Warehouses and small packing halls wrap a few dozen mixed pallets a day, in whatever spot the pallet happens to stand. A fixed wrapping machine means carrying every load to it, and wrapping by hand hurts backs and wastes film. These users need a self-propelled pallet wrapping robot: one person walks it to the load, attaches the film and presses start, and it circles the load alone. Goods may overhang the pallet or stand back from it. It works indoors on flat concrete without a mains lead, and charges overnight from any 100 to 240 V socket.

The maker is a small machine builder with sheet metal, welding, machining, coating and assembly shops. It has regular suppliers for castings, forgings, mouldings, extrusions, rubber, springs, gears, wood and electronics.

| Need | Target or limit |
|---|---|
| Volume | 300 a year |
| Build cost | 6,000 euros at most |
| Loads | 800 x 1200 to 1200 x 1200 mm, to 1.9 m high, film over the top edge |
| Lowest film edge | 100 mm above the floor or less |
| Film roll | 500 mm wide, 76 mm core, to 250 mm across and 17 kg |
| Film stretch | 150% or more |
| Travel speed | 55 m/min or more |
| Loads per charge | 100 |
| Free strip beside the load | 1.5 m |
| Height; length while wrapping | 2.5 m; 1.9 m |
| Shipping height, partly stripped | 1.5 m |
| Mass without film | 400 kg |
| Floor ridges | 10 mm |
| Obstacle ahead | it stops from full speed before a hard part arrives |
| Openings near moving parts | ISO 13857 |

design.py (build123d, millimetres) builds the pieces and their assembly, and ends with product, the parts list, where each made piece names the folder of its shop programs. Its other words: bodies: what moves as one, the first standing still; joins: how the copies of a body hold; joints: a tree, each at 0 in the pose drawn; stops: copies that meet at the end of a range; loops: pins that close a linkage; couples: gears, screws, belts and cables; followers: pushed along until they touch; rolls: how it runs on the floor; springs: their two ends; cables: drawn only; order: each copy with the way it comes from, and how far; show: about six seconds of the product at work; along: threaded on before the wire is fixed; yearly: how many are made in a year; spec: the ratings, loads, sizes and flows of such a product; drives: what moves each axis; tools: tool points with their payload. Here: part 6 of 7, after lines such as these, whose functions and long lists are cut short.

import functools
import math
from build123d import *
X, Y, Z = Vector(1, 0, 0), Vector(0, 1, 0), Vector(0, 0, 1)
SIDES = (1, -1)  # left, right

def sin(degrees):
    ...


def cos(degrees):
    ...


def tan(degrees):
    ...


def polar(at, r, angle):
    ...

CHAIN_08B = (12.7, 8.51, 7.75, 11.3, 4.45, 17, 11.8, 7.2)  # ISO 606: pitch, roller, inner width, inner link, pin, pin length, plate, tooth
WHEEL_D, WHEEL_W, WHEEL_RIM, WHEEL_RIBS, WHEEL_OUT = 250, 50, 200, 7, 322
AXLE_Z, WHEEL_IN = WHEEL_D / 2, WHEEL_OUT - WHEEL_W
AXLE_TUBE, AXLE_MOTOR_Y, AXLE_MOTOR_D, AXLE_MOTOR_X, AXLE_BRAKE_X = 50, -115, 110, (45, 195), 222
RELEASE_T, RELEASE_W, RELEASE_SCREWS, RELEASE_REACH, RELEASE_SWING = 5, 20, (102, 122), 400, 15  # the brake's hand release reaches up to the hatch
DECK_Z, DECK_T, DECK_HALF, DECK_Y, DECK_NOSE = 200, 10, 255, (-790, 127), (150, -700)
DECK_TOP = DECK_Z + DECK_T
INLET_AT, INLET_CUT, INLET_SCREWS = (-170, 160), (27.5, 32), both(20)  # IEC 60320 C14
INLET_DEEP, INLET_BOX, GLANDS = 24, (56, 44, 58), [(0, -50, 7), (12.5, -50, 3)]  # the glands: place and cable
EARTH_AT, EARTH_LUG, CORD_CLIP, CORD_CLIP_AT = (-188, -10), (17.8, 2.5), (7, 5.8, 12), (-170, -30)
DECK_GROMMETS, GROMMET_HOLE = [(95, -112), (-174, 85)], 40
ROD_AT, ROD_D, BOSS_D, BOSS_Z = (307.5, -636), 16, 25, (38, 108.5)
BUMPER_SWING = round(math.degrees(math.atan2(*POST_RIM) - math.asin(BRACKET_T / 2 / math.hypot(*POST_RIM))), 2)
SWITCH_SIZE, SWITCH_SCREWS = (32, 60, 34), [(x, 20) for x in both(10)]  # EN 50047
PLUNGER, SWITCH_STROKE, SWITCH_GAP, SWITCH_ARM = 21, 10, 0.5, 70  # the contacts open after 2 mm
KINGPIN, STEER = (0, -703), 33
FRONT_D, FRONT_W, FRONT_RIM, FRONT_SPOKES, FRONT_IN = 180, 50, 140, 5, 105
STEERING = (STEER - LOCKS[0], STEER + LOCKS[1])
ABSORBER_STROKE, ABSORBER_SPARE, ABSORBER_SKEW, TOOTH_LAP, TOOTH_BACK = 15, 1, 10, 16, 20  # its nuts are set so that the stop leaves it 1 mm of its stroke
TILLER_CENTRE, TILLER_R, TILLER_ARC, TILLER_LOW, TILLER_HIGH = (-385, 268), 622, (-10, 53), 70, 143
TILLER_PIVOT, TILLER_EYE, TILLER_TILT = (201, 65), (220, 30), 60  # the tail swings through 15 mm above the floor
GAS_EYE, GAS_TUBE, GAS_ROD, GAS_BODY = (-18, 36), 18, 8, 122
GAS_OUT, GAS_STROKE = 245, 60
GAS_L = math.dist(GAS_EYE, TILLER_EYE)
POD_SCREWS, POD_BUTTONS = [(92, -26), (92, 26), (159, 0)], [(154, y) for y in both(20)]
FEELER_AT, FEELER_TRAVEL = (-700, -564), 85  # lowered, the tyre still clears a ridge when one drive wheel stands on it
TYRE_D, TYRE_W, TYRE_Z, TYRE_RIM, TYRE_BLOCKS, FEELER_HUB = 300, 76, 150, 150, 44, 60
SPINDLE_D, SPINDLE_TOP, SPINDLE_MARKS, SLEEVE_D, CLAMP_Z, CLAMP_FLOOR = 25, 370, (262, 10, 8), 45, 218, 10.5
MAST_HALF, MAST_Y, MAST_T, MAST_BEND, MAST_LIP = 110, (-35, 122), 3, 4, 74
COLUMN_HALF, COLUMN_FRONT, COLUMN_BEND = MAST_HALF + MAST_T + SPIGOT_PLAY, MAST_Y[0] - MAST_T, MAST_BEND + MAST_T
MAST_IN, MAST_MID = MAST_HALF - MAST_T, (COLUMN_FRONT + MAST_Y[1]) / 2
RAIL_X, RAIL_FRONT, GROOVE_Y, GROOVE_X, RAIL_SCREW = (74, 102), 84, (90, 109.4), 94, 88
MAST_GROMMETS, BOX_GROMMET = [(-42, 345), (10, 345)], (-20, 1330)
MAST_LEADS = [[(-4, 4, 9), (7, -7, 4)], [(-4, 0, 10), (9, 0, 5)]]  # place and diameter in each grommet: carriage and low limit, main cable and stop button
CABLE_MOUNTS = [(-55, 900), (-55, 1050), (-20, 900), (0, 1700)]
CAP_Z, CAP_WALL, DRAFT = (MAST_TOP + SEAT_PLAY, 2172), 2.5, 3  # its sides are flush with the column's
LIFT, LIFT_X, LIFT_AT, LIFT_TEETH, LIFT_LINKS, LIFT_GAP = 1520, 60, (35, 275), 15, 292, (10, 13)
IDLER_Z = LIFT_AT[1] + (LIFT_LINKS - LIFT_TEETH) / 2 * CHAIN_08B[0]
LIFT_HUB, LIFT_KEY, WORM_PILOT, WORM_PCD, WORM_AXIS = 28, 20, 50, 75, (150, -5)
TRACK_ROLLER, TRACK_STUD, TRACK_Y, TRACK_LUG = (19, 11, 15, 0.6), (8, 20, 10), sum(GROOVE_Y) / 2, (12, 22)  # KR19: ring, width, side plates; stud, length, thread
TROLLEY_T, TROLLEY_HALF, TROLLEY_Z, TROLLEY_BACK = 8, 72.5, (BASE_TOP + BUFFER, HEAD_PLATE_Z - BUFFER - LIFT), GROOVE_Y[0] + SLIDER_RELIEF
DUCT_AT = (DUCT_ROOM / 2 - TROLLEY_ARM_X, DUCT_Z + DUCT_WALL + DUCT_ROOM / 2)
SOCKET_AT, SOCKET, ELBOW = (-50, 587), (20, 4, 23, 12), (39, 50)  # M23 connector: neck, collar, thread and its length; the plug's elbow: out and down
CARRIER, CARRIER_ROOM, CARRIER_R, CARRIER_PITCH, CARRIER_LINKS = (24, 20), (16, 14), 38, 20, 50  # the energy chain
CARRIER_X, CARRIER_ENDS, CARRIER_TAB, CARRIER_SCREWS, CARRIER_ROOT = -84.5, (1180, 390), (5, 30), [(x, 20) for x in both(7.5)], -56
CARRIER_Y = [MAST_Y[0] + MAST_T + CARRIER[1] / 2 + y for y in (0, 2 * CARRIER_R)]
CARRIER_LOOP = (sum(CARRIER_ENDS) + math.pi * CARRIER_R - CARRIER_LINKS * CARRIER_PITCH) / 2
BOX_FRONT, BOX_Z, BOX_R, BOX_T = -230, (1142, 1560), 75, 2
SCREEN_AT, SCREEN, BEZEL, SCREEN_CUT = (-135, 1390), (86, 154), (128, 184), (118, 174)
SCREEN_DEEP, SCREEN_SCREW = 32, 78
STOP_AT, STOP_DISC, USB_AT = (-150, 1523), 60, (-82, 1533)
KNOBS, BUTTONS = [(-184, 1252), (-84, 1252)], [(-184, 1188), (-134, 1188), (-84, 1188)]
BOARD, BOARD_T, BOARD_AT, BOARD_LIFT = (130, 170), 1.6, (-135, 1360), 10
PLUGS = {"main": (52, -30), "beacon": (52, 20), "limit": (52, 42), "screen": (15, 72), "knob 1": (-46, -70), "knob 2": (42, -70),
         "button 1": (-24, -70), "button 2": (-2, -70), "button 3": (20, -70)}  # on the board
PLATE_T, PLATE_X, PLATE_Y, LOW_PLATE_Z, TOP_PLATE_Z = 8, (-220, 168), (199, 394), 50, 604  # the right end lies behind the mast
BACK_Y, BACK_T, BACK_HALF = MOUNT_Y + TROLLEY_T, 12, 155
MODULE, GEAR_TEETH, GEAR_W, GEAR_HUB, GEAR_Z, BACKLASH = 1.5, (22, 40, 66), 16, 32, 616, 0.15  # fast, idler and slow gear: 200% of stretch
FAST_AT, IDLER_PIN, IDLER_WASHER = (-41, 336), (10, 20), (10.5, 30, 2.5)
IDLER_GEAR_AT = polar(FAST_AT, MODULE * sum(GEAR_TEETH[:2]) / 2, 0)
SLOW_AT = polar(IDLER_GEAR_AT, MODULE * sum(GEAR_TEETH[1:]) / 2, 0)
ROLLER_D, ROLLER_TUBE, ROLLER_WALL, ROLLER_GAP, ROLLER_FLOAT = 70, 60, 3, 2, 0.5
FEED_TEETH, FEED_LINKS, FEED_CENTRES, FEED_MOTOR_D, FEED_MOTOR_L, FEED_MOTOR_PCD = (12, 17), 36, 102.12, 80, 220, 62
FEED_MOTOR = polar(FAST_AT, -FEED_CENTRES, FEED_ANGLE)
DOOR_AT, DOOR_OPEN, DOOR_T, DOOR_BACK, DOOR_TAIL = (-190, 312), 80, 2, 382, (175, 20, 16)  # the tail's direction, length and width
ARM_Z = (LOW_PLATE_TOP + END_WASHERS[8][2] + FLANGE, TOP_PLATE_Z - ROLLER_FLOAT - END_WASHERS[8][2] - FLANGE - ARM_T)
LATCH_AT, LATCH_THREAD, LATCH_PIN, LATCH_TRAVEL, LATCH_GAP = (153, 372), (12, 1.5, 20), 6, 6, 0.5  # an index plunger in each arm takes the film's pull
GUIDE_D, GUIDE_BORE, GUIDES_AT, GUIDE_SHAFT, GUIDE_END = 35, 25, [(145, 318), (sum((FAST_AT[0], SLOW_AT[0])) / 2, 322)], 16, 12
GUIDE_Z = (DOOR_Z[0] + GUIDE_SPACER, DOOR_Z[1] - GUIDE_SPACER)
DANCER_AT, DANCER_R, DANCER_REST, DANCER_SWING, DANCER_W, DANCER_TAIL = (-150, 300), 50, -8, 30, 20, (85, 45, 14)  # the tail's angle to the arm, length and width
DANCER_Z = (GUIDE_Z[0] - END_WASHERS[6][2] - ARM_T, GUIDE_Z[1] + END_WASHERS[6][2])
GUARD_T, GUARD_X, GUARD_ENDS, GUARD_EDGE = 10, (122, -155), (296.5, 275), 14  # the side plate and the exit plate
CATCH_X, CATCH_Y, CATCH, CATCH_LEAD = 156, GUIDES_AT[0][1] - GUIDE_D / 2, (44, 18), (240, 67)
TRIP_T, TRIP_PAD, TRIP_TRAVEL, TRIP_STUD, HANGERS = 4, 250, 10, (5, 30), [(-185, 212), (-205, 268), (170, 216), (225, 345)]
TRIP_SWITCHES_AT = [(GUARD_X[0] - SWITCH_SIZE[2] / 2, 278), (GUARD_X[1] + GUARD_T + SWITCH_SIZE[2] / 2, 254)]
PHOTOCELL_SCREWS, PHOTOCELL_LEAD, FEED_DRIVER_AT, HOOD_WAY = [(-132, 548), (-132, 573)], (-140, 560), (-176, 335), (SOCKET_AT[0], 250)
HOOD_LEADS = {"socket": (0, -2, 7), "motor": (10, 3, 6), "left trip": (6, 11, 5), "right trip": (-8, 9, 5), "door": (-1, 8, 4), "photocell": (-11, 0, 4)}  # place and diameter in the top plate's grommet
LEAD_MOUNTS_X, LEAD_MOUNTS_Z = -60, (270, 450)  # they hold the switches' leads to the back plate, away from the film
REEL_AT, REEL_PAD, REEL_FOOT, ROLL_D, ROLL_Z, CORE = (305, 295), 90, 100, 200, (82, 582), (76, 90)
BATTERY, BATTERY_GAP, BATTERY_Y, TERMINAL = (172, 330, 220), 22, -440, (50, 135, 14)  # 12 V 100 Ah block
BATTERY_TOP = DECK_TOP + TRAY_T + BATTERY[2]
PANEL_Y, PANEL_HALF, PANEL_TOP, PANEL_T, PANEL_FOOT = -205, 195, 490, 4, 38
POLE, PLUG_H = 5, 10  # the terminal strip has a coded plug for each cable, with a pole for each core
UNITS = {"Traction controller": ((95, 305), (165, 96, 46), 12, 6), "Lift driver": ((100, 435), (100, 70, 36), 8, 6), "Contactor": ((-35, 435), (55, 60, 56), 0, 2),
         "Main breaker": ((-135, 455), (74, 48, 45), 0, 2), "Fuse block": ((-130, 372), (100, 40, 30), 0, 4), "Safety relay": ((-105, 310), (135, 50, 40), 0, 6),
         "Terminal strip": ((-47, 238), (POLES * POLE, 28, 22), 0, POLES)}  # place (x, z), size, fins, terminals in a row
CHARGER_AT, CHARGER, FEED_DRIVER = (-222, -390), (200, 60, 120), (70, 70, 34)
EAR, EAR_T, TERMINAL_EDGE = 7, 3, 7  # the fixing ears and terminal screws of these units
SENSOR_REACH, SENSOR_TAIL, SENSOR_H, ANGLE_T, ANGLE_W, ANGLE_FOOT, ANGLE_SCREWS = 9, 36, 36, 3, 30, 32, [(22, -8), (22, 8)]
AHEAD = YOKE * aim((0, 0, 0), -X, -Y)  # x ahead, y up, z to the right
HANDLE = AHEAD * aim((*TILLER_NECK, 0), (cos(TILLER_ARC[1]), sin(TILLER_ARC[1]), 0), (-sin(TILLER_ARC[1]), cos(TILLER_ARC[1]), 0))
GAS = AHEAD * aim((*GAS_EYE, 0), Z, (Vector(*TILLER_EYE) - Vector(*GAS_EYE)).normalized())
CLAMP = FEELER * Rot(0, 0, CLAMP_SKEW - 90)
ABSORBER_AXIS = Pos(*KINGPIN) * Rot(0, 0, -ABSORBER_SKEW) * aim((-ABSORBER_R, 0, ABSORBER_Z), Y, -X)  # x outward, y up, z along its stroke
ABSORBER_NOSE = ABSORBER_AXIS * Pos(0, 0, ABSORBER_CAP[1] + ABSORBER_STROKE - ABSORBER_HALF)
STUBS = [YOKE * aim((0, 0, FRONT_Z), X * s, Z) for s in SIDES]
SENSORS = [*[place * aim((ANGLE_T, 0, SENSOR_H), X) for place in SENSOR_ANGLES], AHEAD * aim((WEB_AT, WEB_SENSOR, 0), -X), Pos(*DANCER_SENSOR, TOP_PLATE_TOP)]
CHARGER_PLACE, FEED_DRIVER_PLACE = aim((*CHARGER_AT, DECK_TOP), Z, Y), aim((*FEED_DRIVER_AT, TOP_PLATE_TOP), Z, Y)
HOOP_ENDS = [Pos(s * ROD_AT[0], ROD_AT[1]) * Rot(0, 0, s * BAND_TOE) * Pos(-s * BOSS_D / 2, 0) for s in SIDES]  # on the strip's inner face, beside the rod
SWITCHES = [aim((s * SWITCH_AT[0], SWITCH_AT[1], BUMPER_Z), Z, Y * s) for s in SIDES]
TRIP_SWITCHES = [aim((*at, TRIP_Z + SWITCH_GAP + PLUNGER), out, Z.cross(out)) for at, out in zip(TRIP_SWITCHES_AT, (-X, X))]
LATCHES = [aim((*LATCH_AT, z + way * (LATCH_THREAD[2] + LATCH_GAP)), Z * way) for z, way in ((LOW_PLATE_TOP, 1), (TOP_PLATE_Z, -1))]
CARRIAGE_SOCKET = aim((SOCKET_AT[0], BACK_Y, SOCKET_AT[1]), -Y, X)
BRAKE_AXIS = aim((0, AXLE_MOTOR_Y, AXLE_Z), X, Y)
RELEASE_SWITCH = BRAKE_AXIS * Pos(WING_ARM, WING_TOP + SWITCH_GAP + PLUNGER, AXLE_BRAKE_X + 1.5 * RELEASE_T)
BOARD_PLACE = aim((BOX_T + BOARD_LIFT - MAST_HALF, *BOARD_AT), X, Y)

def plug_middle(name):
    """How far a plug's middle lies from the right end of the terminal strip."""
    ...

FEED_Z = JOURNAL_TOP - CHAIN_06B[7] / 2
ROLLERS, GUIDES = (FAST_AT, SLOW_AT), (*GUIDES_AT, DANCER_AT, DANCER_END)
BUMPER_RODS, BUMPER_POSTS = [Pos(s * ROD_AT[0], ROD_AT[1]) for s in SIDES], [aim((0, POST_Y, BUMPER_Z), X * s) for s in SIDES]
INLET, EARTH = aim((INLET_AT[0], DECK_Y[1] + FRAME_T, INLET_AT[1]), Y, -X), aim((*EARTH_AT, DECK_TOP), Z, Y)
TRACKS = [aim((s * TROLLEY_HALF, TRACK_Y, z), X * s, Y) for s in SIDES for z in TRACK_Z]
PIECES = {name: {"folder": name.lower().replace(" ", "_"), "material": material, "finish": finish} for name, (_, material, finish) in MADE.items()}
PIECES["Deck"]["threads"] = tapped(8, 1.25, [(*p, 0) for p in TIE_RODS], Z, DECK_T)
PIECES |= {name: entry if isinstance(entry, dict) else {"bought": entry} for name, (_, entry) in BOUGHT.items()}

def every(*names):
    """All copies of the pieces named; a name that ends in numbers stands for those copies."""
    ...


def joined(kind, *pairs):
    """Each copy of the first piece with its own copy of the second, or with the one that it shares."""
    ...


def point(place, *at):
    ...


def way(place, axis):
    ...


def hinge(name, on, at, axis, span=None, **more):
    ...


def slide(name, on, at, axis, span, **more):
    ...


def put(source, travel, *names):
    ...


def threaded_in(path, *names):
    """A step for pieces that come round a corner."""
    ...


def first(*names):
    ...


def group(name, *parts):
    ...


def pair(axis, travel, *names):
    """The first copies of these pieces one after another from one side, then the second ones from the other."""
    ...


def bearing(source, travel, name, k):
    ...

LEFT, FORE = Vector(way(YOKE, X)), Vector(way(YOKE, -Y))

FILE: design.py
STEM, POD_UP = Vector(way(AHEAD, Vector(-sin(TILLER_ARC[0]), cos(TILLER_ARC[0])))), Vector(way(HANDLE, Z))
CLAMP_OUT, ABSORBER_IN, HANDS = Vector(way(CLAMP, X)), Vector(way(ABSORBER_AXIS, Z)), ((1, "left"), (2, "right"))
TRACK_NAMES = [f"{level} {name} track roller" for _, name in HANDS for level in ("low", "top")]
GUIDE_NAMES, LATCH_NAMES = ("entry guide", "middle guide", "exit guide", "dancer roller"), ("low latch", "top latch")

BODIES = {
    "chassis": [],
    **{f"{name} wheel": every(*[f"{piece}-{k}" for piece in ("Half shaft", "Wheel key", "Drive rim", "Drive tyre", "Wheel washer", "Wheel bolt")]) for k, name in HANDS},
    "brake release": every("Brake release", "Release lever", "Release screw"), "release switch": ["Release plunger-1"],
    **{f"{name} bumper": every(*[f"Bumper {piece}-{k}" for piece in ("bracket", "tail", "boss")], *[f"{piece}-{2 * k - 1},{2 * k}" for piece in ("Rod bush", "Bumper screw", "Bumper washer", "Bumper nut")])
       for k, name in HANDS},
    "left switch": ["Switch plunger-1"], "right switch": ["Switch plunger-2"], "absorber": ["Absorber plunger-1"],
    "steering": every("Kingpin", "Kingpin inner ring", "Kingpin spacer", "Kingpin shim", "Steering lever", "Lever post", "Kingpin nut", "Yoke plate", "Yoke cheek", "Sensor web",
                      "Tilt stop", "Stub axle", "Front inner ring", "Front spacer", "Front circlip", "Tiller sensor", "Pivot screw", "Pivot nut", "Eye spacer", "Rear eye screw", "Eye nut-1",
                      "Feeler blade", "Blade screw", "Feeler strut", "Feeler neck", "Head band", "Head plate", "Spindle sleeve", "Clamp screw"),
    "left front wheel": every("Front rim-1", "Front tyre-1", "Front outer ring-1,2"), "right front wheel": every("Front rim-2", "Front tyre-2", "Front outer ring-3,4"),
    "tiller": every("Tiller lever", "Tiller boss", "Tiller sleeve", "Tiller bush", "Front eye screw", "Eye nut-2", "Tiller tube", "Tiller washer", "Tiller bolt", "Tiller nut",
                    "Grip", "Grip plug", "Pod top", "Pod bottom", "Pod screw", "Travel button", "Travel button nut"),
    "gas tube": ["Gas spring tube-1"], "gas rod": ["Gas spring rod-1"],
    "feeler height": every("Feeler spindle", "Feeler inner ring", "Feeler spacer", "Feeler circlip"), "feeler": every("Feeler rim", "Feeler tyre", "Feeler outer ring"),
    "lift sprocket": every("Lift shaft", "Lift key", "Lift sprocket", "Lift washer", "Lift bolt"), "idler": every("Idler sprocket", "Idler outer ring"),
    "lift": every("Trolley plate", "Trolley arm", "Mount plate", "Chain anchor", "Slider", "Slider washer", "Slider screw", "Low plate", "Back plate", "Top plate", "Low plate screw", "Top plate screw",
                  "Carriage bolt", "Bearing seat", "Low seat screw", "Top seat screw", "Roller outer ring", "Stretch motor", "Motor screw", "Stretch chain", "Gear pin", "Gear washer",
                  "Dancer sensor", "Dowel-1,2,3", "Door washer", "Door magnet", "Magnet screw", "Hood grommet", "Carriage socket", "Socket nut", "Carriage plug", "Lead mount",
                  "Hood nut", "Photocell", "Photocell screw", "Stretch driver", "Driver screw", "Hood angle", "Angle screw-7,8,9,10", "Hood", "Hood screw", "Reel spindle",
                  "Reel spacer", "Reel washer", "Reel bolt", "Reel inner ring", "Brake disc", "Brake spring", "Brake washer", "Brake nut", "Cable duct", "Carrier angle", "Carrier end", "Carrier screw-3,4",
                  "Side plate", "Exit plate", "Side plate screw", "Trip switch", "Trip switch screw", "Roller lug", "Track roller stud", "Track roller nut"),
    **{name: [f"Track roller-{k + 1}"] for k, name in enumerate(TRACK_NAMES)},
    "trip plate": every("Trip plate", "Trip stud", "Trip nut"), "left trip switch": ["Trip plunger-1"], "right trip switch": ["Trip plunger-2"],
    "fast roller": every("Roller tube-1", "Low journal-1", "Drive journal-1", "Roller sleeve-1", "Roller inner ring-1,2", "Gear key-1", "Fast gear", "Roller sprocket", "End washer-1", "End screw-1"),
    "slow roller": every("Roller tube-2", "Low journal-2", "Drive journal-2", "Roller sleeve-2", "Roller inner ring-3,4", "Gear key-2", "Slow gear", "End washer-2", "End screw-2"),
    "stretch motor": every("Stretch shaft", "Motor key", "Motor sprocket", "End washer-3", "End screw-3"),
    "idler gear": every("Idler gear", "Gear bush"),
    "door": every("Door", "Door arm", "Door pull", "Door bush", "Door post", "Dowel-4", "Latch body", "Latch nut", "Guide axle-1,2", "Guide inner ring-1,2,3,4", "Guide spacer", "Guide screw",
                  "Dancer bush", "Dancer spring"),
    "low latch": ["Latch pin-1"], "top latch": ["Latch pin-2"],
    "dancer": every("Dancer arm", "Dancer pivot", "Dancer pivot screw", "Dancer washer", "Dancer screw", "Tail post", "Guide axle-3,4", "Guide inner ring-5,6,7,8"),
    **{name: every(f"Guide roller-{k + 1}", f"Guide outer ring-{2 * k + 1},{2 * k + 2}") for k, name in enumerate(GUIDE_NAMES)},
    "reel": every("Reel foot", "Reel tube", "Reel head", "Reel outer ring", "Brake lining", "Film core", "Film"),
}

# Welds are MAG fillets, TIG on the control box and, with 309L filler, on the bumper's rods; the studs are arc-stud welded.
JOINS = joined("weld", ("Side member", "Deck"), ("Cross member", "Deck"), ("Tail plate", "Deck"), ("Side member", "Tail plate"), ("Side member", "Cross member"), ("Sill", "Side member"),
               ("Rod lug", "Side member"), ("Bumper rod", "Rod lug"), ("Bumper post", "Side member"), ("Bumper bracket", "Bumper boss"), ("Bumper tail", "Bumper boss"),
               ("Steering stop", "Deck"), ("Absorber lug", "Deck"), ("Absorber lug", "Side member-2"), ("Anchor post", "Deck"), ("Switch post", "Deck"), ("Door arm", "Door"), ("Lever post", "Steering lever"),
               ("Kingpin", "Yoke plate"), ("Yoke cheek", "Yoke plate"), ("Stub axle", "Yoke cheek"), ("Yoke cheek", "Tilt stop"), ("Yoke cheek", "Sensor web"),
               ("Tiller lever", "Tiller boss"), ("Grip", "Tiller tube"), ("Feeler strut", "Feeler blade"), ("Feeler neck", "Feeler strut"),
               ("Feeler neck", "Head band"), ("Head plate", "Head band"), ("Head plate", "Spindle sleeve"), ("Mast foot", "Mast base"), ("Hinge lug-1,2", "Mast foot"),
               ("Hinge lug-3,4", "Mast neck"), ("Fish plate", "Mast neck"), ("Fold stop", "Mast foot"), ("Fold pin", "Mast neck"), ("Mast", "Mast neck"), ("Mast head", "Mast"), ("Cap lug", "Mast head"),
               ("Roller lug", "Trolley plate"), ("Idler cheek", "Idler bridge"), ("Trolley arm", "Trolley plate"), ("Trolley arm", "Mount plate"),
               ("Chain anchor", "Trolley plate"), ("Box side", "Box wrap"), ("Box back", "Box wrap"), ("Fascia stud", "Fascia"), ("Cable duct", "Trolley arm-2"),
               ("Carrier angle", "Trolley plate"), ("Trip stud", "Trip plate"))
JOINS += joined("press", ("Rod bush", "Bumper boss"), ("Kingpin outer ring", "Kingpin housing"), ("Front outer ring", "Front rim"), ("Tiller bush", "Tiller boss"), ("Tiller lever", "Tiller sleeve"),
                ("Feeler outer ring", "Feeler rim"), ("Hood nut", "Hood angle"), ("Grip plug", "Grip"), ("Terminal boot", "Battery"), ("Inlet cap", "Mains inlet"),
                ("Standoff", "Box side"), ("Low journal", "Roller tube"), ("Drive journal", "Roller tube"), ("Roller inner ring-1,3", "Low journal"), ("Roller inner ring-2,4", "Drive journal"),
                ("Guide outer ring", "Guide roller"), ("Dancer bush", "Door arm"), ("Door bush", "Door arm"), ("Dowel-1,2", "Low plate"), ("Dowel-3", "Top plate"),
                ("Dowel-4", "Door arm-1"), ("Gear bush", "Idler gear"),
                ("Reel outer ring-1", "Reel foot"), ("Reel outer ring-2", "Reel head"))
JOINS += joined("glue", ("Bumper facing", "Bumper band"), ("Roller sleeve", "Roller tube"), ("Reel foot", "Reel tube"), ("Reel head", "Reel tube"), ("Brake lining", "Reel head"),
                ("Cable mount", "Mast"), ("Lead mount", "Back plate"), ("Hatch pad", "Hatch"), ("Hatch peg", "Hatch"), ("Screen glass", "Screen case"), ("Knob cap", "Knob"))
JOINS += joined("snap", ("Front circlip", "Stub axle"), ("Feeler circlip", "Feeler spindle"), ("Pin circlip", "Clip pin"), ("Deck grommet", "Deck"), ("Main grommet", "Mast foot"),
                ("Carriage grommet", "Mast foot"), ("Mast grommet", "Mast"), ("Door pull", "Door"), ("Hood grommet", "Top plate"))
JOINS += joined("rests", ("Film core", "Reel foot"), ("Hatch pad", "Shell"), ("Battery", "Battery tray"))  # the clamp plate also draws the batteries down

# For shipping, the cap, the carriage and the mast's cover come off, the tiller is tied down, and the lift chain and the energy chain are unpinned.
# A hoist takes the mast by its eye (200 N); the four fish screws come out from behind, and it is lowered forward by FOLD degrees onto its stops, clear of hatch, shell and tiller.
JOINTS = [
    *[hinge(f"{name} wheel", "chassis", (s * (WHEEL_IN + WHEEL_W / 2), 0, AXLE_Z), X) for s, name in zip(SIDES, ("left", "right"))],
    hinge("brake release", "chassis", point(BRAKE_AXIS, 0, 0, AXLE_BRAKE_X), X, (0, RELEASE_SWING), holds_by=["Parking brake-1", "Brake release-1"]),  # pushed forward, it frees the wheels
    slide("release switch", "chassis", point(RELEASE_SWITCH, 0, 0, 0), Z, (0, SWITCH_STROKE)),
    hinge("steering", "chassis", (*KINGPIN, DECK_Z), Z, STEERING),  # it keeps no setting: its spring turns it until the feeler meets the load
    slide("absorber", "chassis", point(ABSORBER_NOSE, 0, 0, 0), way(ABSORBER_NOSE, Z), (0, ABSORBER_STROKE)),
    *[hinge(f"{name} front wheel", "steering", point(p, 0, 0, FRONT_IN + FRONT_W / 2), LEFT) for p, name in zip(STUBS, ("left", "right"))],
    hinge("tiller", "steering", point(AHEAD, *TILLER_PIVOT), LEFT, (0, TILLER_TILT), holds_by="hand"),  # let go, the gas spring swings it upright and holds it there
    hinge("gas tube", "steering", point(AHEAD, *GAS_EYE), LEFT),
    slide("gas rod", "gas tube", point(GAS, GAS_BODY), way(GAS, X), [round(GAS_OUT - GAS_L - s, 1) for s in (GAS_STROKE, 0)]),

    slide("feeler height", "steering", (*FEELER_AT, CLAMP_Z), Z, (-FEELER_TRAVEL, 0), holds_by=["Clamp screw-1", "Feeler spindle-1"]),
    hinge("feeler", "feeler height", (*FEELER_AT, TYRE_Z), Z),
    *[hinge(f"{name} bumper", "chassis", point(BUMPER_RODS[k - 1], 0, 0, sum(BOSS_Z) / 2), Z * SIDES[k - 1], (0, BUMPER_SWING)) for k, name in HANDS],
    *[slide(f"{name} switch", "chassis", point(SWITCHES[k - 1], 0, 0, 0), way(SWITCHES[k - 1], Y), (0, SWITCH_STROKE)) for k, name in HANDS],
    slide("lift", "chassis", (0, sum(GROOVE_Y) / 2, sum(TROLLEY_Z) / 2), Z, (0, LIFT)),
    *[hinge(name, "lift", point(p, 0, 0, TRACK_ROLLER[1] / 2), X) for name, p in zip(TRACK_NAMES, TRACKS)],
    slide("trip plate", "lift", (*HANGERS[0], LOW_PLATE_Z), Z, (0, TRIP_TRAVEL), holds_by="load"),
    *[slide(f"{name} trip switch", "lift", point(TRIP_SWITCHES[k - 1], 0, 0, 0), Z, (0, SWITCH_STROKE)) for k, name in HANDS],
    hinge("lift sprocket", "chassis", (LIFT_X, *LIFT_AT), X), hinge("idler", "chassis", (LIFT_X, LIFT_AT[0], IDLER_Z), X),
    hinge("fast roller", "lift", (*FAST_AT, GEAR_Z), Z), hinge("slow roller", "lift", (*SLOW_AT, GEAR_Z), Z), hinge("stretch motor", "lift", (*FEED_MOTOR, FEED_Z), Z),
    hinge("idler gear", "lift", (*IDLER_GEAR_AT, GEAR_Z), Z),
    hinge("door", "lift", (*DOOR_AT, ARM_Z[0]), Z, (0, DOOR_OPEN), holds_by=["Latch pin-1", "Low plate-1"], after={name: LATCH_TRAVEL for name in LATCH_NAMES}),
    *[slide(name, "door", point(p, 0, 0, 0), way(p, Z), (0, LATCH_TRAVEL), holds_by=[f"Latch body-{k + 1}", f"Latch pin-{k + 1}"]) for k, (name, p) in enumerate(zip(LATCH_NAMES, LATCHES))],
    hinge("dancer", "door", (*DANCER_AT, DANCER_Z[0]), Z, (0, DANCER_SWING)),
    *[hinge(name, on, (*at, GUIDE_Z[0]), Z) for name, on, at in zip(GUIDE_NAMES, ("door", "door", "dancer", "dancer"), GUIDES)],
    hinge("reel", "lift", (*REEL_AT, ROLL_Z[0]), Z, holds_by=["Brake disc-1", "Brake lining-1"]),
]

STOPS = [{"joint": joint, "at": at, "between": list(between)} for joint, at, *between in (
    ("steering", STEERING[0], "Yoke plate-1", "Steering stop-1"), ("steering", STEERING[1], "Yoke plate-1", "Steering stop-2"),
    ("tiller", 0, "Tiller tube-1", "Yoke plate-1"), ("tiller", TILLER_TILT, "Tiller lever-1", "Tilt stop-1"),
    ("feeler height", 0, "Feeler spindle-1", "Clamp screw-1"), ("feeler height", -FEELER_TRAVEL, "Feeler spindle-1", "Clamp screw-1"),
    *[(f"{name} bumper", at, f"Bumper tail-{k}", f"{piece}-{k}") for k, name in HANDS for at, piece in ((0, "Stop screw"), (BUMPER_SWING, "Bumper post"))],
    ("trip plate", 0, "Trip nut-1", "Low plate-1"), ("trip plate", TRIP_TRAVEL, "Trip plate-1", "Low plate screw-2"),
    ("lift", 0, "Trolley plate-1", "Buffer-1"), ("lift", LIFT, "Trolley plate-1", "Buffer-2"),
    ("dancer", 0, "Dancer arm-1", "Dowel-4"), ("dancer", DANCER_SWING, "Dancer arm-1", "Dowel-4"),
    ("door", 0, "Door arm-1", "Door magnet-1"), ("door", DOOR_OPEN, "Door arm-1", "Dowel-2"))]

ORDER = [
    # the chassis weldment
    first("Deck"), put(-Z, 200, "Side member"), put(-Z, 200, "Cross member"), put(Y, 50, "Tail plate"), *pair(X, 100, "Sill"), *pair(X, 100, "Rod lug", "Bumper post"),
    put(-Z, 30, "Bumper rod"), put(-Z, 30, "Steering stop", "Absorber lug"), put(Z, 70, "Anchor post", "Switch post"), put(Z, 30, "Deck grommet"),
    # drive
    put(-Z, 220, "Transaxle case", "Traction motor", "Parking brake", "Brake release", "Half shaft"), put(Z, 50, "Axle bolt"), put(Z, 20, "Wheel key"),
    *[step for k, s in ((1, 1), (2, -1)) for step in (put(X * s, 70, f"Drive rim-{k}", f"Drive tyre-{k}"), put(X * s, 30, f"Wheel washer-{k}"), put(X * s, 40, f"Wheel bolt-{k}"))],
    # steering
    group("housing", first("Kingpin housing"), bearing(-Z, 30, "Kingpin", 1), put(Z, 100, "Kingpin spacer"), bearing(Z, 30, "Kingpin", 2)),
    put(-Z, 120, "@housing"), put(Z, 50, "Housing screw"),
    group("tiller foot", first("Tiller boss"), pair(LEFT, 30, "Tiller lever"), put(LEFT, 40, "Tiller sleeve"), pair(-LEFT, 30, "Tiller bush"),
          put(-Z, 40, "Gas spring tube", "Gas spring rod"), put(LEFT, 50, "Front eye screw"), put(-LEFT, 20, "Eye nut-2")),
    *[group(f"front wheel {k}", first(f"Front rim-{k}", f"Front tyre-{k}"), bearing(LEFT * -s, 30, "Front", 2 * k - 1), put(LEFT * s, 50, f"Front spacer-{k}"), bearing(LEFT * s, 30, "Front", 2 * k))
      for k, s in ((1, 1), (2, -1))],
    group("yoke", first("Yoke plate"), put(Z, 30, "Kingpin"), put(-Z, 120, "Yoke cheek"), put(FORE, 50, "Sensor web"), put(LEFT, 70, "Tilt stop"), pair(LEFT, 30, "Stub axle"),
          threaded_in([FORE * -35, Z * -120], "Tiller sensor"), put(FORE, 300, "@tiller foot"), put(-Z, 40, "Eye spacer"),
          put(LEFT, 80, "Pivot screw", "Rear eye screw"), put(-LEFT, 30, "Pivot nut", "Eye nut-1"),
          [step for k, s in ((1, 1), (2, -1)) for step in (put(LEFT * s, 58, f"@front wheel {k}"), put(LEFT * s, 10, f"Front circlip-{k}"))]),
    put(-Z, 170, "@yoke"), put(Z, 40, "Kingpin shim"), group("lever", first("Steering lever"), put(Z, 30, "Lever post")), put(Z, 40, "@lever"), put(Z, 30, "Kingpin nut"),
    put(Z, 50, "Steering spring"), put(Z, 30, "Sensor angle-1"), put(Z, 20, "Angle screw-1,2"), put(LEFT, 30, "Corner sensor"),
    group("absorber", first("Absorber body", "Absorber plunger"), put(ABSORBER_IN, 60, "Absorber nut-1")), put(-ABSORBER_IN, 55, "@absorber"), put(ABSORBER_IN, 40, "Absorber nut-2"),
    # bumper
    *[put(X * s, 70, f"Bumper switch-{k}", f"Switch plunger-{k}") for k, s in ((1, 1), (2, -1))], put(Z, 60, "Switch screw"), *pair(X, 70, "Bumper spring"),
    *[group(f"{name} bumper", first(f"Bumper boss-{k}"), put(X * -SIDES[k - 1], 20, f"Bumper bracket-{k}"), put(Y, 20, f"Bumper tail-{k}"), put(-Z, 20, f"Rod bush-{2 * k - 1}"), put(Z, 20, f"Rod bush-{2 * k}"))
      for k, name in HANDS],
    put(-Z, 90, "@left bumper"), put(-Z, 90, "@right bumper"), put(-Z, 15, "Rod washer"), put(-Z, 30, "Rod bolt"), *pair(X, 40, "Stop screw"),
    group("hoop", first("Bumper band"), put(Z, 100, "Bumper facing")), put(-Z, 130, "@hoop"),
    *[put(Vector(way(end, X * s * out)), 25, f"Bumper {name}-{k}") for end, s, k in zip(HOOP_ENDS, SIDES, ("1,2", "3,4")) for name, out in (("screw", 1), ("washer", -1), ("nut", -1))],
    put(-Z, 100, "Skirt", "Right skirt"), put(-Z, 30, "Skirt screw"),
    # mast foot, with the lift's drive and trolley
    group("trolley", first("Trolley plate"), put(Y, 30, "Trolley arm", "Roller lug"), put(Y, 30, "Mount plate"), put(-Y, 30, "Chain anchor", "Carrier angle"), put(X, 30, "Cable duct"),
          *[step for s, k in zip(SIDES, ("1,2", "3,4")) for step in (put(X * s, 30, f"Track roller stud-{k}", f"Track roller-{k}"), put(X * -s, 15, f"Track roller nut-{k}"))],
          put(Y, 30, "Slider"), put(Y, 10, "Slider washer"), put(Y, 40, "Slider screw"), put(-Y, 30, "Carrier end"), put(-Y, 20, "Carrier screw-3,4")),
    group("mast foot", first("Mast base"), put(Z, 30, "Mast foot"), put(Y, 30, "Hinge lug-1,2"), pair(-X, 20, "Fold stop"), put(Z, 480, "Low rail"), put(Y, 20, "Low rail screw"), put(-Y, 20, "Main grommet", "Carriage grommet"),
          put(Z, 30, "Buffer-1"), put(Z, 30, "Sensor angle-2"), put(Z, 20, "Angle screw-3,4"), put(-Y, 20, "Limit sensor-1")),
    put(Z, 100, "@mast foot"), put(Z, 40, "Mast bolt"), put(X, 70, "Lift gearbox", "Lift motor", "Lift shaft"), put(-X, 30, "Gearbox screw"), put(Y, 10, "Lift key"),
    put(-X, 40, "Lift sprocket"), put(-X, 20, "Lift washer"), put(-X, 30, "Lift bolt"), put(Z, 560, "@trolley"),
    put(X, 20, "Release lever"), put(X, 20, "Release screw"), put(Z, 40, "Release switch", "Release plunger"), put(X, 50, "Release switch screw"),
    # mast
    group("idler", first("Idler bridge"), put(-Z, 30, "Idler cheek"), put(-Z, 70, "Idler sprocket", "Idler outer ring", "Idler inner ring"), put(-Z, 50, "Idler spacer"), put(X, 50, "Clip pin-1"), pair(X, 10, "Pin circlip")),
    group("mast head", first("Mast head"), put(Z, 20, "Cap lug")),
    group("mast", first("Mast neck"), put(Y, 20, "Fish plate"), put(Y, 30, "Hinge lug-3,4"), pair(-X, 20, "Fold pin"), put(Z, 60, "Mast"), put(Z, 40, "@mast head"), put(Z, 20, "Lifting eye"),
          put(-Z, 1450, "High rail"), put(Y, 20, "High rail screw"),
          put(-Y, 20, "Mast grommet"), put(Y, 30, "Cable mount"), put(-Z, 30, "Buffer-2"), put(-Z, 30, "Sensor angle-3"), put(-Z, 20, "Angle screw-5,6"), put(-Y, 20, "Limit sensor-2"),
          threaded_in([Z * -60, X * -LIFT_X, Y * 200], "@idler"), put(Z, 60, "Tension screw", "Jack screw")),
    put(Z, 130, "@mast"), threaded_in([X * -48, Y * 200], "Clip pin-2"), threaded_in([X * 48, Y * 200], "Clip pin-3"),
    threaded_in([X * 5, Y * 200], "Pin circlip-3,5"), threaded_in([X * -5, Y * 200], "Pin circlip-4,6"),
    put(Y, 30, "Fish screw"), {"put": ["Lift chain-1"], "in_place": "wound"},
    {"put": ["Energy chain-1"], "in_place": "threaded"}, put(-Y, 20, "Carrier screw-1,2"),
    # batteries, drive panel and covers
    put(Z, 50, "Drive panel"), put(Z, 30, "Panel bolt"), put(Y, 20, *UNITS), threaded_in([Y * 70, Z * 400], "Unit screw"), put(Z, 50, "Charger"), put(Z, 20, "Charger screw"),
    put(Y, 40, "Mains inlet"), put(-Y, 20, "Inlet box"), put(Y, 30, "Inlet screw"), put(Y, 10, "Inlet cap"), put(Z, 10, "Earth washer"), put(Z, 10, "Earth lug", "Cord clip"), put(Z, 20, "Earth screw", "Cord clip screw"),
    put(Z, 50, "Battery tray"), put(Z, 30, "Battery rod"), put(Z, 260, "Tray nut"), put(Z, 300, "Battery"),
    put(Z, 40, "Battery clamp"), put(Z, 30, "Clamp nut", "Terminal boot"), put(Z, 680, "Shell"), put(Y, 20, "Shell washer"), put(Y, 30, "Shell screw"),
    # control box, cap and cover
    group("box", first("Box wrap"), put(-X, 20, "Box side"), put(Y, 20, "Box back"), put(-X, 20, "Standoff"), put(X, 230, "Control board"), put(X, 20, "Board screw")),
    put(-Y, 30, "@box"), put(Y, 200, "Box screw"),
    group("fascia", first("Fascia"), put(-X, 20, "Fascia stud"), put(X, 50, "Screen case", "Screen glass"), put(-X, 40, "Screen clamp"), put(-X, 20, "Screen screw"), put(X, 10, "Stop disc"),
          put(X, 30, "Stop collar", "Stop head"), put(-X, 30, "Stop contacts"), put(X, 40, "Knob", "Knob cap", "Cycle button", "USB socket"),
          put(-X, 40, "Knob nut", "Cycle button nut", "USB nut"), put(-X, 20, "Box tie")),
    put(X, 230, "@fascia"), put(-X, 20, "Tie screw"), threaded_in([Y * 16, Z * 600], "Mast cover"), put(Y, 20, "Cover screw"),
    group("cap", first("Mast cap"), put(Z, 30, "Beacon"), put(-Z, 40, "Beacon nut")), put(Z, 50, "@cap"), put(-Y, 20, "Cap screw-1,2"), put(X, 20, "Cap screw-3"), put(-X, 20, "Cap screw-4"),
    *[group(f"roller {k}", first(f"Roller tube-{k}"), put(-Z, 30, f"Low journal-{k}"), put(Z, 30, f"Drive journal-{k}"), put(Z, 600, f"Roller sleeve-{k}"),
            bearing(-Z, 20, "Roller", 2 * k - 1), bearing(Z, 80, "Roller", 2 * k)) for k in (1, 2)],
    *[group(f"guide {k}", first(f"Guide roller-{k}"), put(Z, 550, f"Guide axle-{k}"), bearing(-Z, 30, "Guide", 2 * k - 1), bearing(Z, 30, "Guide", 2 * k)) for k in (1, 2, 3, 4)],
    group("dancer arm", first("Dancer arm-1"), put(Z, 20, "Tail post")),
    group("door", first("Door"), pair(-Z, 20, "Door arm"), put(Y, 20, "Door pull"), pair(-Z, 20, "Door bush"), pair(Z, 20, "Dancer bush"), put(Z, 20, "Dowel-4", "Door post"),
          pair(Z, 20, "Latch nut"), *[put(Z * s, 40, f"Latch body-{k + 1}", f"Latch pin-{k + 1}") for k, s in enumerate(SIDES)],
          put(-Y, 20, "Guide spacer"), put(-Y, 60, "@guide 1", "@guide 2"), put(-Z, 30, "Guide screw-1,2"), put(Z, 30, "Guide screw-3,4"),
          put(Z, 30, "@dancer arm"), put(-Z, 30, "Dancer arm-2"), put(-Y, 30, "Dancer washer"), put(-Y, 60, "@guide 3", "@guide 4"), pair(-Z, 30, "Dancer screw"),
          pair(-Z, 20, "Dancer pivot"), pair(-Z, 30, "Dancer pivot screw"), put(Z, 30, "Dancer spring")),
    group("idler gear", first("Idler gear"), put(-Z, 30, "Gear bush")),
    *[group(f"hood angle {k}", first(f"Hood angle-{k}"), put(Y * s, 10, f"Hood nut-{k}")) for k, s in ((1, 1), (2, -1))],
    group("top plate", first("Top plate"), put(-Z, 20, "Bearing seat-3,4"), put(Z, 30, "Top seat screw"), put(Z, 30, "Dowel-3", "Hood grommet"),
          put(-Z, 70, "Stretch motor", "Stretch shaft"), put(Z, 30, "Motor screw")),
    group("reel", first("Reel tube"), put(-Z, 30, "Reel foot"), put(Z, 30, "Reel head"), put(Z, 520, "Reel spindle"), bearing(-Z, 40, "Reel", 1), bearing(Z, 80, "Reel", 2),
          *[put(Z, 70, f"Brake {name}") for name in ("lining", "disc", "spring", "washer", "nut")]),
    group("trip plate", first("Trip plate"), put(Z, 20, "Trip stud")),
    *[group(f"guard {k}", first(name), put(X * -s, 20, f"Trip switch-{k}", f"Trip plunger-{k}"), put(X * -s, 50, f"Trip switch screw-{2 * k - 1},{2 * k}"))
      for k, s, name in zip((1, 2), SIDES, ("Side plate", "Exit plate"))],
    group("carriage", first("Low plate"), put(Z, 20, "Bearing seat-1,2"), put(-Z, 30, "Low seat screw"), put(Z, 30, "Dowel-1,2"), put(Z, 20, "Door magnet"),
          put(Z, 40, "Magnet screw"), put(Z, 20, "Back plate"), put(Z, 40, "@guard 1", "@guard 2"), put(-Z, 30, "Low plate screw", "Side plate screw-1,2,3,4"),
          put(-Y, 30, "Carriage socket"), put(Y, 20, "Socket nut", "Lead mount"), put(-Y, 20, "Photocell"), put(-Y, 40, "Photocell screw"),
          put(Z, 30, "@roller 1"), put(Z, 30, "@roller 2"), put(-Z, 40, "@trip plate"), put(Z, 20, "Trip nut"), put(Z, 30, "Door washer-1"), put(Z, 20, "@door"), put(Z, 20, "Door washer-2"),
          put(Z, 80, "@top plate"), put(Z, 45, "Top plate screw", "Side plate screw-5,6,7,8"), put(X, 10, "Gear key", "Motor key"),
          put(Z, 50, "Fast gear"), put(Z, 50, "Slow gear"), put(Y, 10, "Gear washer"), put(Z, 30, "@idler gear"), put(Z, 40, "Gear pin"),
          put(Z, 40, "Roller sprocket", "Motor sprocket"), put(Z, 10, "End washer"), put(Z, 20, "End screw"),
          {"put": ["Stretch chain-1"], "in_place": "wound"}, put(Z, 30, "Dancer sensor", "Stretch driver"), put(Z, 20, "Driver screw"), put(Z, 30, "@hood angle 1"), put(Z, 30, "@hood angle 2"),
          put(Z, 20, "Angle screw-7,8,9,10"), put(Z, 100, "Hood"), pair(-Y, 20, "Hood screw"), put(Z, 20, "Reel spacer"), put(Z, 30, "@reel"), put(-Z, 10, "Reel washer"),
          put(-Z, 30, "Reel bolt")),
    put(Y, 50, "@carriage"), put(-Y, 25, "Carriage bolt"), put(-Y, 15, "Carriage plug"),
    # hatch, feeler, tiller and film
    group("hatch", first("Hatch"), put(-Z, 10, "Hatch pad", "Hatch peg")), put(Z, 100, "@hatch"),
    group("feeler wheel", first("Feeler rim", "Feeler tyre"), bearing(-Z, 30, "Feeler", 1), put(Z, 60, "Feeler spacer"), bearing(Z, 30, "Feeler", 2), put(Z, 80, "Feeler spindle"), put(-Z, 10, "Feeler circlip")),
    group("feeler arm", first("Spindle sleeve"), put(-Z, 20, "Head plate-1"), put(Z, 20, "Head plate-2"), put(Z, 70, "Head band"), put(X, 20, "Feeler neck"), put(X, 20, "Feeler strut"),
          put(-Z, 20, "Feeler blade"), put(-Z, 200, "@feeler wheel"), put(CLAMP_OUT, 50, "Clamp screw")),
    threaded_in([FORE * 10, LEFT * -300], "@feeler arm"), put(-Z, 40, "Blade screw"),
    group("pod", first("Pod bottom"), put(-POD_UP, 40, "Travel button"), put(POD_UP, 40, "Travel button nut")),
    group("tiller", first("Tiller tube"), pair(-LEFT, 30, "Grip"), [threaded_in([LEFT * 14 * s, POD_UP * 40], f"Grip plug-{k + 1}") for k, s in enumerate(SIDES)],
          put(POD_UP, 40, "Pod top"), put(-POD_UP, 40, "@pod"), put(-POD_UP, 40, "Pod screw")),
    put(STEM, 80, "@tiller"), *[threaded_in([LEFT * -20 * s, FORE * 100], f"Tiller washer-{k + 1}") for k, s in enumerate(SIDES)], put(LEFT, 60, "Tiller bolt"),
    threaded_in([LEFT * -20, FORE * 100], "Tiller nut"), put(Z, 520, "Film core", "Film"),
]


# ======== Cables
def cable(d, colour, *route):
    """A cable in straight runs and bends of four diameters' radius. A body's name holds from the next bend on."""
    body, corners = "chassis", []
    for item in route:
        if isinstance(item, str):
            body = item
        else:
            corners.append((body, Vector(item)))
    runs = [b - a for (_, a), (_, b) in zip(corners, corners[1:])]
    room = [run.length * (0.95 if k in (0, len(runs) - 1) else 0.49) for k, run in enumerate(runs)]
    through = [(*corners[0], runs[0])]
    for k, (u, v) in enumerate(zip(runs, runs[1:])):
        (before, _), (after, p) = corners[k:k + 2]
        back = min(4 * d * tan(u.get_angle(v) / 2), *room[k:k + 2])
        through += [(before, p - u.normalized() * back, u), (after, p + v.normalized() * back, v)] if back > 1 else [(after, p, u + v)]
    through.append((*corners[-1], runs[-1]))
    return {"d": d, "finish": f"{colour} rubber", "through": [[name, [round(c, 1) for c in p], [round(c, 3) for c in heading.normalized()]] for name, p, heading in through]}


def terminal(name, k, row, y):
    """A terminal of a unit on the drive panel, counted from the right in the upper (1) or lower (-1) row, and the point behind it at y."""
    (x, z), (width, high, deep), _, count = UNITS[name]
    x, z = x + width * ((k + 0.5) / count - 0.5), z + row * (high / 2 - TERMINAL_EDGE)
    return [(x, PANEL_Y + deep, z), (x, y, z)]


def jumper(d, colour, a, b, y):
    return cable(d, colour, *terminal(*a, y), *terminal(*b, y)[::-1])


def to_strip(name, y, z=None):
    """The last points of a cable that comes to its plug on the terminal strip at y."""
    (x, middle), (width, high, deep), *_ = UNITS[STRIP]
    x, row = x - width / 2 + plug_middle(name), middle + high / 4
    return [(x, y, z)] * (z is not None) + [(x, y, row), (x, PANEL_Y + deep + PLUG_H, row)]


def to_plug(name, reach=30):
    return [point(BOARD_PLACE, *PLUGS[name], BOARD_T + z) for z in (7 + reach, 7)]


def from_fascia(at, deep):
    return [(MAST_HALF - deep, *at), (MAST_HALF - deep - 30, *at)]


def from_sensor(k, reach):
    return [point(SENSORS[k], 0, 0, SENSOR_TAIL + z) for z in (0, reach)]


def post_of(x, y, z):
    """A battery's terminal and the point above it."""
    x, y = x * (TERMINAL[0] + (BATTERY[0] + BATTERY_GAP) / 2), BATTERY_Y + y * TERMINAL[1]
    return [(x, y, BATTERY_TOP + TERMINAL[2]), (x, y, z)]


def on_drum(x, y, d):
    """The top of the traction motor or its brake."""
    return (x, y, AXLE_Z + math.sqrt(d * d / 4 - (y - AXLE_MOTOR_Y) ** 2))


def on_lift_motor(x, z, d=80):
    return (x, WORM_AXIS[1] - math.sqrt(d * d / 4 - (x - WORM_AXIS[0] - 2) ** 2), z)


def over_batteries(lane):
    """From above the kingpin along the right side, and down behind the drive panel."""
    x, y, z = -205 - 8 * lane, -156 + 6 * lane, 346 + 8 * lane
    return [(x, -640, z), (x, y, z), (x, y, 274)]


def bumper_lead(side, k):
    """From the top of a bumper switch, round the edge of the deck and inside the brake's release, to the safety relay."""
    (x, y, z), (end, behind) = point(SWITCHES[side < 0], 0, 32, SWITCH_SIZE[2] / 2), terminal(RELAY, k, -1, -143)
    return cable(5, "black", (x, y, z), (x, y, 130), *[(side * 282, y, z) for y, z in ((-385, 130), (-385, 232), (-265, 232))], *[(side * 199, y, end[2]) for y in (-235, -143)], behind, end)


def to_driver(name, row, k, z, *route, rise=0):
    """A lead in the carriage: up through the top plate's grommet, and at the height z to a terminal of the stretch driver under the hood."""
    (x, y), d, (width, high, deep) = [a + b for a, b in zip(HOOD_WAY, HOOD_LEADS[name])], HOOD_LEADS[name][2], FEED_DRIVER
    end = point(FEED_DRIVER_PLACE, width * ((k + 0.5) / 5 - 0.5), row * (high / 2 - TERMINAL_EDGE), deep)
    return cable(d, "black", "lift", *route, (x, y, route[-1][2] + rise), (x, y, z), (*end[:2], z), end)


def up_the_back(x, y, z):
    """From the height z up through the two mounts on the back plate, so far off their middle."""
    return [(LEAD_MOUNTS_X + x, BACK_Y + BACK_T + 10 + y, level) for level in (z, LEAD_MOUNTS_Z[1] + 25)]


def release_lead(k):
    """From the top of the brake release's switch, across in front of the mast, to the safety relay."""
    (x, y, z), (end, behind) = point(RELEASE_SWITCH, 10, SWITCH_SIZE[1], 0), terminal(RELAY, k, -1, -60)
    return cable(5, "black", (x, y, z), (x, y, 382), (end[0], y, 382), behind, end)


def travel_lead(side, d, z, rest):
    """Down the tiller's tube, between its levers, under the sensor web, in a slack bow through the yoke and up the hollow kingpin."""
    bow = [point(AHEAD, *polar(TILLER_CENTRE, r, a), z) for r, a in ((TILLER_R, 50), (TILLER_R, 35), (TILLER_R, 20), (TILLER_R, 8), (TILLER_R - 5, -2), (TILLER_R - 9.4, TILLER_ARC[0]))]
    return cable(d, "black", "tiller", point(HANDLE, POD_BUTTONS[0][0] - 5.5, 12.5 * side, -9), point(HANDLE, TILLER_HIGH - 3, z, -5), point(HANDLE, 60, z, 0), *bow,
                 "steering", *[point(AHEAD, x, y, z) for x, y in ((203, 79.5), (165, 79.5), (110, 55), (-2.5, 55))], "chassis", point(AHEAD, -2.5, rest[0][2], z), *rest)


TRACTION, LIFTER, FUSES, RELAY, STRIP = "Traction controller", "Lift driver", "Fuse block", "Safety relay", "Terminal strip"
WALL_Y, MOTOR_WAY = COLUMN_FRONT + MAST_T + 10, DECK_GROMMETS[0]
CARRIAGE_WAY, LIMIT_WAY, MAIN_WAY, STOP_WAY = [(x + dx, z + dz) for (x, z), leads in zip(MAST_GROMMETS, MAST_LEADS) for dx, dz, _ in leads]
CORD_WAY, EARTH_WAY = [point(INLET, x, 0, z)[:2] for x, z, _ in GLANDS]
CHARGER_END, SWITCH_TOP = CHARGER_AT[1] + CHARGER[0] / 2, TRIP_SWITCHES[0].position.Z + SWITCH_SIZE[1]

CABLES = [
    # batteries, breaker, contactor and traction drive
    cable(8, "black", *post_of(1, -1, 490), *post_of(-1, -1, 490)[::-1]),
    cable(8, "red", *post_of(-1, 1, 525), (-155, -130, 525), *terminal("Main breaker", 0, 1, -130)[::-1]),
    jumper(8, "red", ("Main breaker", 1, 1), ("Contactor", 0, 1), -110),
    jumper(8, "red", ("Contactor", 1, 1), (TRACTION, 0, 1), -105),
    cable(8, "black", *post_of(1, 1, 525), (164, -110, 525), *terminal(TRACTION, 5, 1, -110)[::-1]),
    *[cable(6, colour, terminal(TRACTION, k, -1, 0)[0], (MOTOR_WAY[0] + x, MOTOR_WAY[1], 264), on_drum(MOTOR_WAY[0] + x, MOTOR_WAY[1], AXLE_MOTOR_D))
      for colour, k, x in (("red", 2, -10), ("black", 3, 10))],
    cable(4, "grey", on_drum(208, -100, 90), (208, -100, 187), (MOTOR_WAY[0], -100, 187), (MOTOR_WAY[0], -100, 346), terminal(TRACTION, 3, 1, 0)[0]),
    # lift drive
    jumper(5, "red", (FUSES, 3, -1), (LIFTER, 0, -1), -75), jumper(5, "black", (LIFTER, 5, -1), (TRACTION, 4, 1), -135), jumper(4, "grey", (LIFTER, 2, -1), (TRACTION, 2, 1), -135),
    *[cable(5, colour, *terminal(LIFTER, k, 1, -135), (x, -75, 430), on_lift_motor(x, 430)) for colour, k, x in (("red", 4, 132), ("black", 5, 146))],
    cable(4, "grey", *terminal(LIFTER, 3, 1, -140), (145, -70, 503), on_lift_motor(145, 503, 52)),
    # fuse block and terminal strip: feeds, return, bus and charger
    jumper(8, "red", ("Main breaker", 1, -1), (FUSES, 0, 1), -125), jumper(8, "red", ("Contactor", 1, -1), (FUSES, 3, 1), -110),
    *[jumper(5, "red", (FUSES, k, -1), (STRIP, pole, -1), y) for k, pole, y in ((0, 0, -90), (1, 10, -90), (2, 25, -90))],
    jumper(5, "black", (TRACTION, 1, -1), (STRIP, 48, -1), -128), cable(4, "grey", *terminal(TRACTION, 0, -1, -143), *to_strip("bus", -143)),
    cable(7, "black", (CHARGER_AT[0] - 8, CHARGER_END, 307), (CHARGER_AT[0] - 8, -128, 307), *to_strip("charger", -128)),
    # safety relay: supply and loops, contactor, and the enable and brake of each driver
    cable(7, "grey", *terminal(RELAY, 2, -1, -135), *to_strip("relay", -135)),
    jumper(5, "grey", (RELAY, 3, 1), ("Contactor", 0, -1), -90), jumper(5, "grey", (RELAY, 4, 1), (LIFTER, 1, -1), -120),
    cable(5, "grey", *terminal(RELAY, 5, 1, -135), (54, -135, 306), *terminal(TRACTION, 1, 1, -135)[::-1]),
    # mains: the charger's lead through its clip, and the chassis' own earth wire
    cable(CORD_CLIP[0], "black", (CHARGER_AT[0] - 8, CHARGER_END, 250), (CHARGER_AT[0] - 8, -130, 250), *[(CORD_CLIP_AT[0], CORD_CLIP_AT[1] + y, DECK_TOP + CORD_CLIP[1]) for y in (-45, 35)],
          (*CORD_WAY, 228), (*CORD_WAY, INLET_AT[1]), point(INLET, 0, 0, -INLET_DEEP)),
    cable(3, "#9ac020", point(INLET, GLANDS[1][0], 0, -INLET_DEEP), *[(*EARTH_WAY, z) for z in (INLET_AT[1], 228)],
          *[point(EARTH, EARTH_LUG[0] + x, 0, EARTH_LUG[1] + 0.6) for x in (18, 0)]),
    # bumper switches, brake release switch, corner sensor and tiller
    bumper_lead(1, 5), bumper_lead(-1, 0), release_lead(3),
    cable(4, "black", *from_sensor(0, 35), (210, -720, 222), (210, -150, 219), *to_strip("steering", -150, 219)),
    travel_lead(1, 3, 2.5, over_batteries(0) + to_strip("ahead", -156, 274)),
    travel_lead(-1, 4.5, -1.8, over_batteries(1)[:1] + [(-213, -112, z) for z in (354, 292)] + terminal(RELAY, 1, -1, -112)[::-1]),  # four cores in an earthed screen, high-flex
    cable(4, "black", "steering", *from_sensor(3, 30), point(AHEAD, 60, 75, 0), point(AHEAD, 2.5, 75, 0), "chassis", point(AHEAD, 2.5, 362, 0), *over_batteries(2), *to_strip("tiller", -144, 274)),
    # mast: main cable, stop button, limits and beacon
    cable(MAST_LEADS[1][0][2], "grey", *to_strip("main", -122)[::-1], (MAIN_WAY[0], -85, MAIN_WAY[1]), (MAIN_WAY[0], 12, MAIN_WAY[1]), (BOX_GROMMET[0], 12, 500), (BOX_GROMMET[0], WALL_Y, 620),
          (BOX_GROMMET[0], WALL_Y, 1150), (BOX_GROMMET[0], 15, 1240), (BOX_GROMMET[0], 15, BOX_GROMMET[1] - 5), *to_plug("main", 69)),
    cable(5, "red", *terminal(RELAY, 4, -1, -72), (STOP_WAY[0], -72, 292), (STOP_WAY[0], -72, STOP_WAY[1]), (STOP_WAY[0], 12, STOP_WAY[1]), (-7, 12, 500), (-7, WALL_Y, 620), (-7, WALL_Y, 1150),
          (-9, 15, 1240), (-9, 15, BOX_GROMMET[1] - 2), (-9, -70, BOX_GROMMET[1] - 2), (20, -110, 1450), *from_fascia(STOP_AT, BOX_T + 47)[::-1]),
    cable(4, "black", *from_sensor(1, 35), (LIMIT_WAY[0], 3, LIMIT_WAY[1]), (LIMIT_WAY[0], -58, LIMIT_WAY[1]), (-64.5, -58, 245), *to_strip("low limit", -150)),
    cable(4, "black", *from_sensor(2, 50), (-2.5, WALL_Y, 1900), (-2.5, WALL_Y, 1500), (-24, -5, 1420), (-24, -5, BOX_GROMMET[1] + 10), (-24, -83, BOX_GROMMET[1] + 10), *to_plug("limit", 55)),
    cable(4, "black", (0, MAST_MID, CAP_Z[1] - 16), (0, MAST_MID, 2040), (2.5, WALL_Y, 1900), (2.5, WALL_Y, 1500), (-13, -5, 1420), (-13, -5, BOX_GROMMET[1] + 9), (-13, -102, BOX_GROMMET[1] + 9),
          *to_plug("beacon", 35)),
    # control box
    cable(5, "grey", *from_fascia((SCREEN_AT[0], SCREEN_AT[1] + 30), SCREEN_DEEP), *to_plug("screen")),
    cable(4, "black", *from_fascia(USB_AT, 24), (40, -95, 1450), *from_fascia((-95, 1400), SCREEN_DEEP)[::-1]),
    *[cable(4, "grey", *from_fascia(p, 30), *to_plug(f"knob {k + 1}")) for k, p in enumerate(KNOBS)],
    *[cable(4, "black", *from_fascia(p, 30), *to_plug(f"button {k + 1}")) for k, p in enumerate(BUTTONS)],

    cable(MAST_LEADS[0][0][2], "black", *to_strip("carriage", -122)[::-1], (CARRIAGE_WAY[0], -85, CARRIAGE_WAY[1]), (CARRIAGE_WAY[0], 12, CARRIAGE_WAY[1]),
          *[(CABLE_MOUNTS[0][0], y, z) for y, z in ((12, 750), (WALL_Y, 850), (WALL_Y, 1090), (40, 1190), (40, 1262))],
          *[(CARRIER_X, CARRIER_Y[k], z) for k, z in ((0, 1262), (0, CARRIER_LOOP - CARRIER_R), (1, CARRIER_LOOP - CARRIER_R))], "lift", (CARRIER_X, CARRIER_Y[1], 410),
          (DUCT_AT[0], 48, DUCT_AT[1]), (DUCT_AT[0], BACK_Y - ELBOW[0], DUCT_AT[1]), *[point(CARRIAGE_SOCKET, 0, -ELBOW[1] - y, ELBOW[0]) for y in (1, 0)]),
    to_driver("socket", -1, 2, 688, point(CARRIAGE_SOCKET, 0, 0, -BACK_T - 8)),
    to_driver("motor", -1, 3, 690, *[(*FEED_MOTOR, TOP_PLATE_Z - FEED_MOTOR_L - z) for z in (0, 34)]),
    to_driver("left trip", -1, 4, 674, *[(*TRIP_SWITCHES_AT[0], z) for z in (SWITCH_TOP, 150)], (TRIP_SWITCHES_AT[0][0] - 30, 228, 190), *up_the_back(2.7, 2, 190), rise=70),
    to_driver("right trip", -1, 1, 668, *[(*TRIP_SWITCHES_AT[1], z) for z in (SWITCH_TOP, 150)], *up_the_back(-2.7, 2, 200), rise=70),
    to_driver("door", 1, 3, 678, (CATCH_X, CATCH_Y - CATCH[1], CATCH_LEAD[1]), (CATCH_X, *CATCH_LEAD), (GUARD_X[0] - 40, *CATCH_LEAD), (GUARD_X[0] - 80, 223, CATCH_LEAD[1]), *up_the_back(0, -3, CATCH_LEAD[1]), rise=70),
    to_driver("photocell", 1, 0, 674, *[(PHOTOCELL_LEAD[0], y, PHOTOCELL_LEAD[1]) for y in (BACK_Y, HOOD_WAY[1])]),
    cable(4, "black", "lift", *from_sensor(4, 16), *[point(FEED_DRIVER_PLACE, -0.4 * FEED_DRIVER[0], TERMINAL_EDGE - FEED_DRIVER[1] / 2, z) for z in (SENSOR_TAIL + 16, FEED_DRIVER[2])]),
]


def turns(length, d):
    return round(360 * length / (math.pi * d))


def driven(length):
    return {"roll": length, "left front wheel": turns(length, FRONT_D), "right front wheel": turns(length, FRONT_D)}


def lifted(height):
    """The carriage at a height. Its overhang presses the top track rollers against the rear of their grooves and the low ones against the front."""
    return {"lift": height, **{name: turns(height, TRACK_ROLLER[0]) * (1 if name.startswith("low") else -1) for name in TRACK_NAMES}}


def wrapped(length):
    unstretched = length * GEAR_TEETH[0] / GEAR_TEETH[2]
    return {"feeler": turns(length, TYRE_D), "reel": turns(unstretched, ROLL_D), "fast roller": turns(length, ROLLER_D),
            **{name: -turns(film, GUIDE_D) for name, film in zip(GUIDE_NAMES, (unstretched, (unstretched + length) / 2, length, length))}}


product = {
    "name": "Self-propelled pallet wrapping robot",
    "yearly": 300,
    "pieces": PIECES,
    "bodies": BODIES,
    "joins": JOINS,
    "joints": JOINTS,
    "stops": STOPS,
    "loops": [{"between": ["gas rod", "tiller"], "at": point(AHEAD, *TILLER_EYE), "axis": list(LEFT)}],
    "couples": [
        {"follows": "lift sprocket", "drive": "lift", "ratio": 360 / (LIFT_TEETH * CHAIN_08B[0]), "between": ["Lift sprocket-1", "Chain anchor-1"], "belt": "Lift chain-1"},
        {"follows": "idler", "drive": "lift sprocket", "between": ["Idler sprocket-1", "Lift sprocket-1"], "belt": "Lift chain-1"},
        {"follows": "stretch motor", "drive": "fast roller", "between": ["Motor sprocket-1", "Roller sprocket-1"], "belt": "Stretch chain-1"},
        {"follows": "idler gear", "drive": "fast roller", "ratio": -GEAR_TEETH[0] / GEAR_TEETH[1], "between": ["Idler gear-1", "Fast gear-1"]},
        {"follows": "slow roller", "drive": "idler gear", "ratio": -GEAR_TEETH[1] / GEAR_TEETH[2], "between": ["Slow gear-1", "Idler gear-1"]}],
    "followers": [{"joint": f"{name} {joint}", "between": [f"{plunger}-{k}", pusher.format(k)], "toward": -1}
                  for joint, plunger, pusher in (("switch", "Switch plunger", "Bumper tail-{}"), ("trip switch", "Trip plunger", "Trip plate-1")) for k, name in HANDS]
                 + [{"joint": "release switch", "between": ["Release plunger-1", "Release lever-1"], "toward": -1},
                    {"joint": "absorber", "between": ["Absorber plunger-1", "Feeler blade-1"], "toward": -1}],
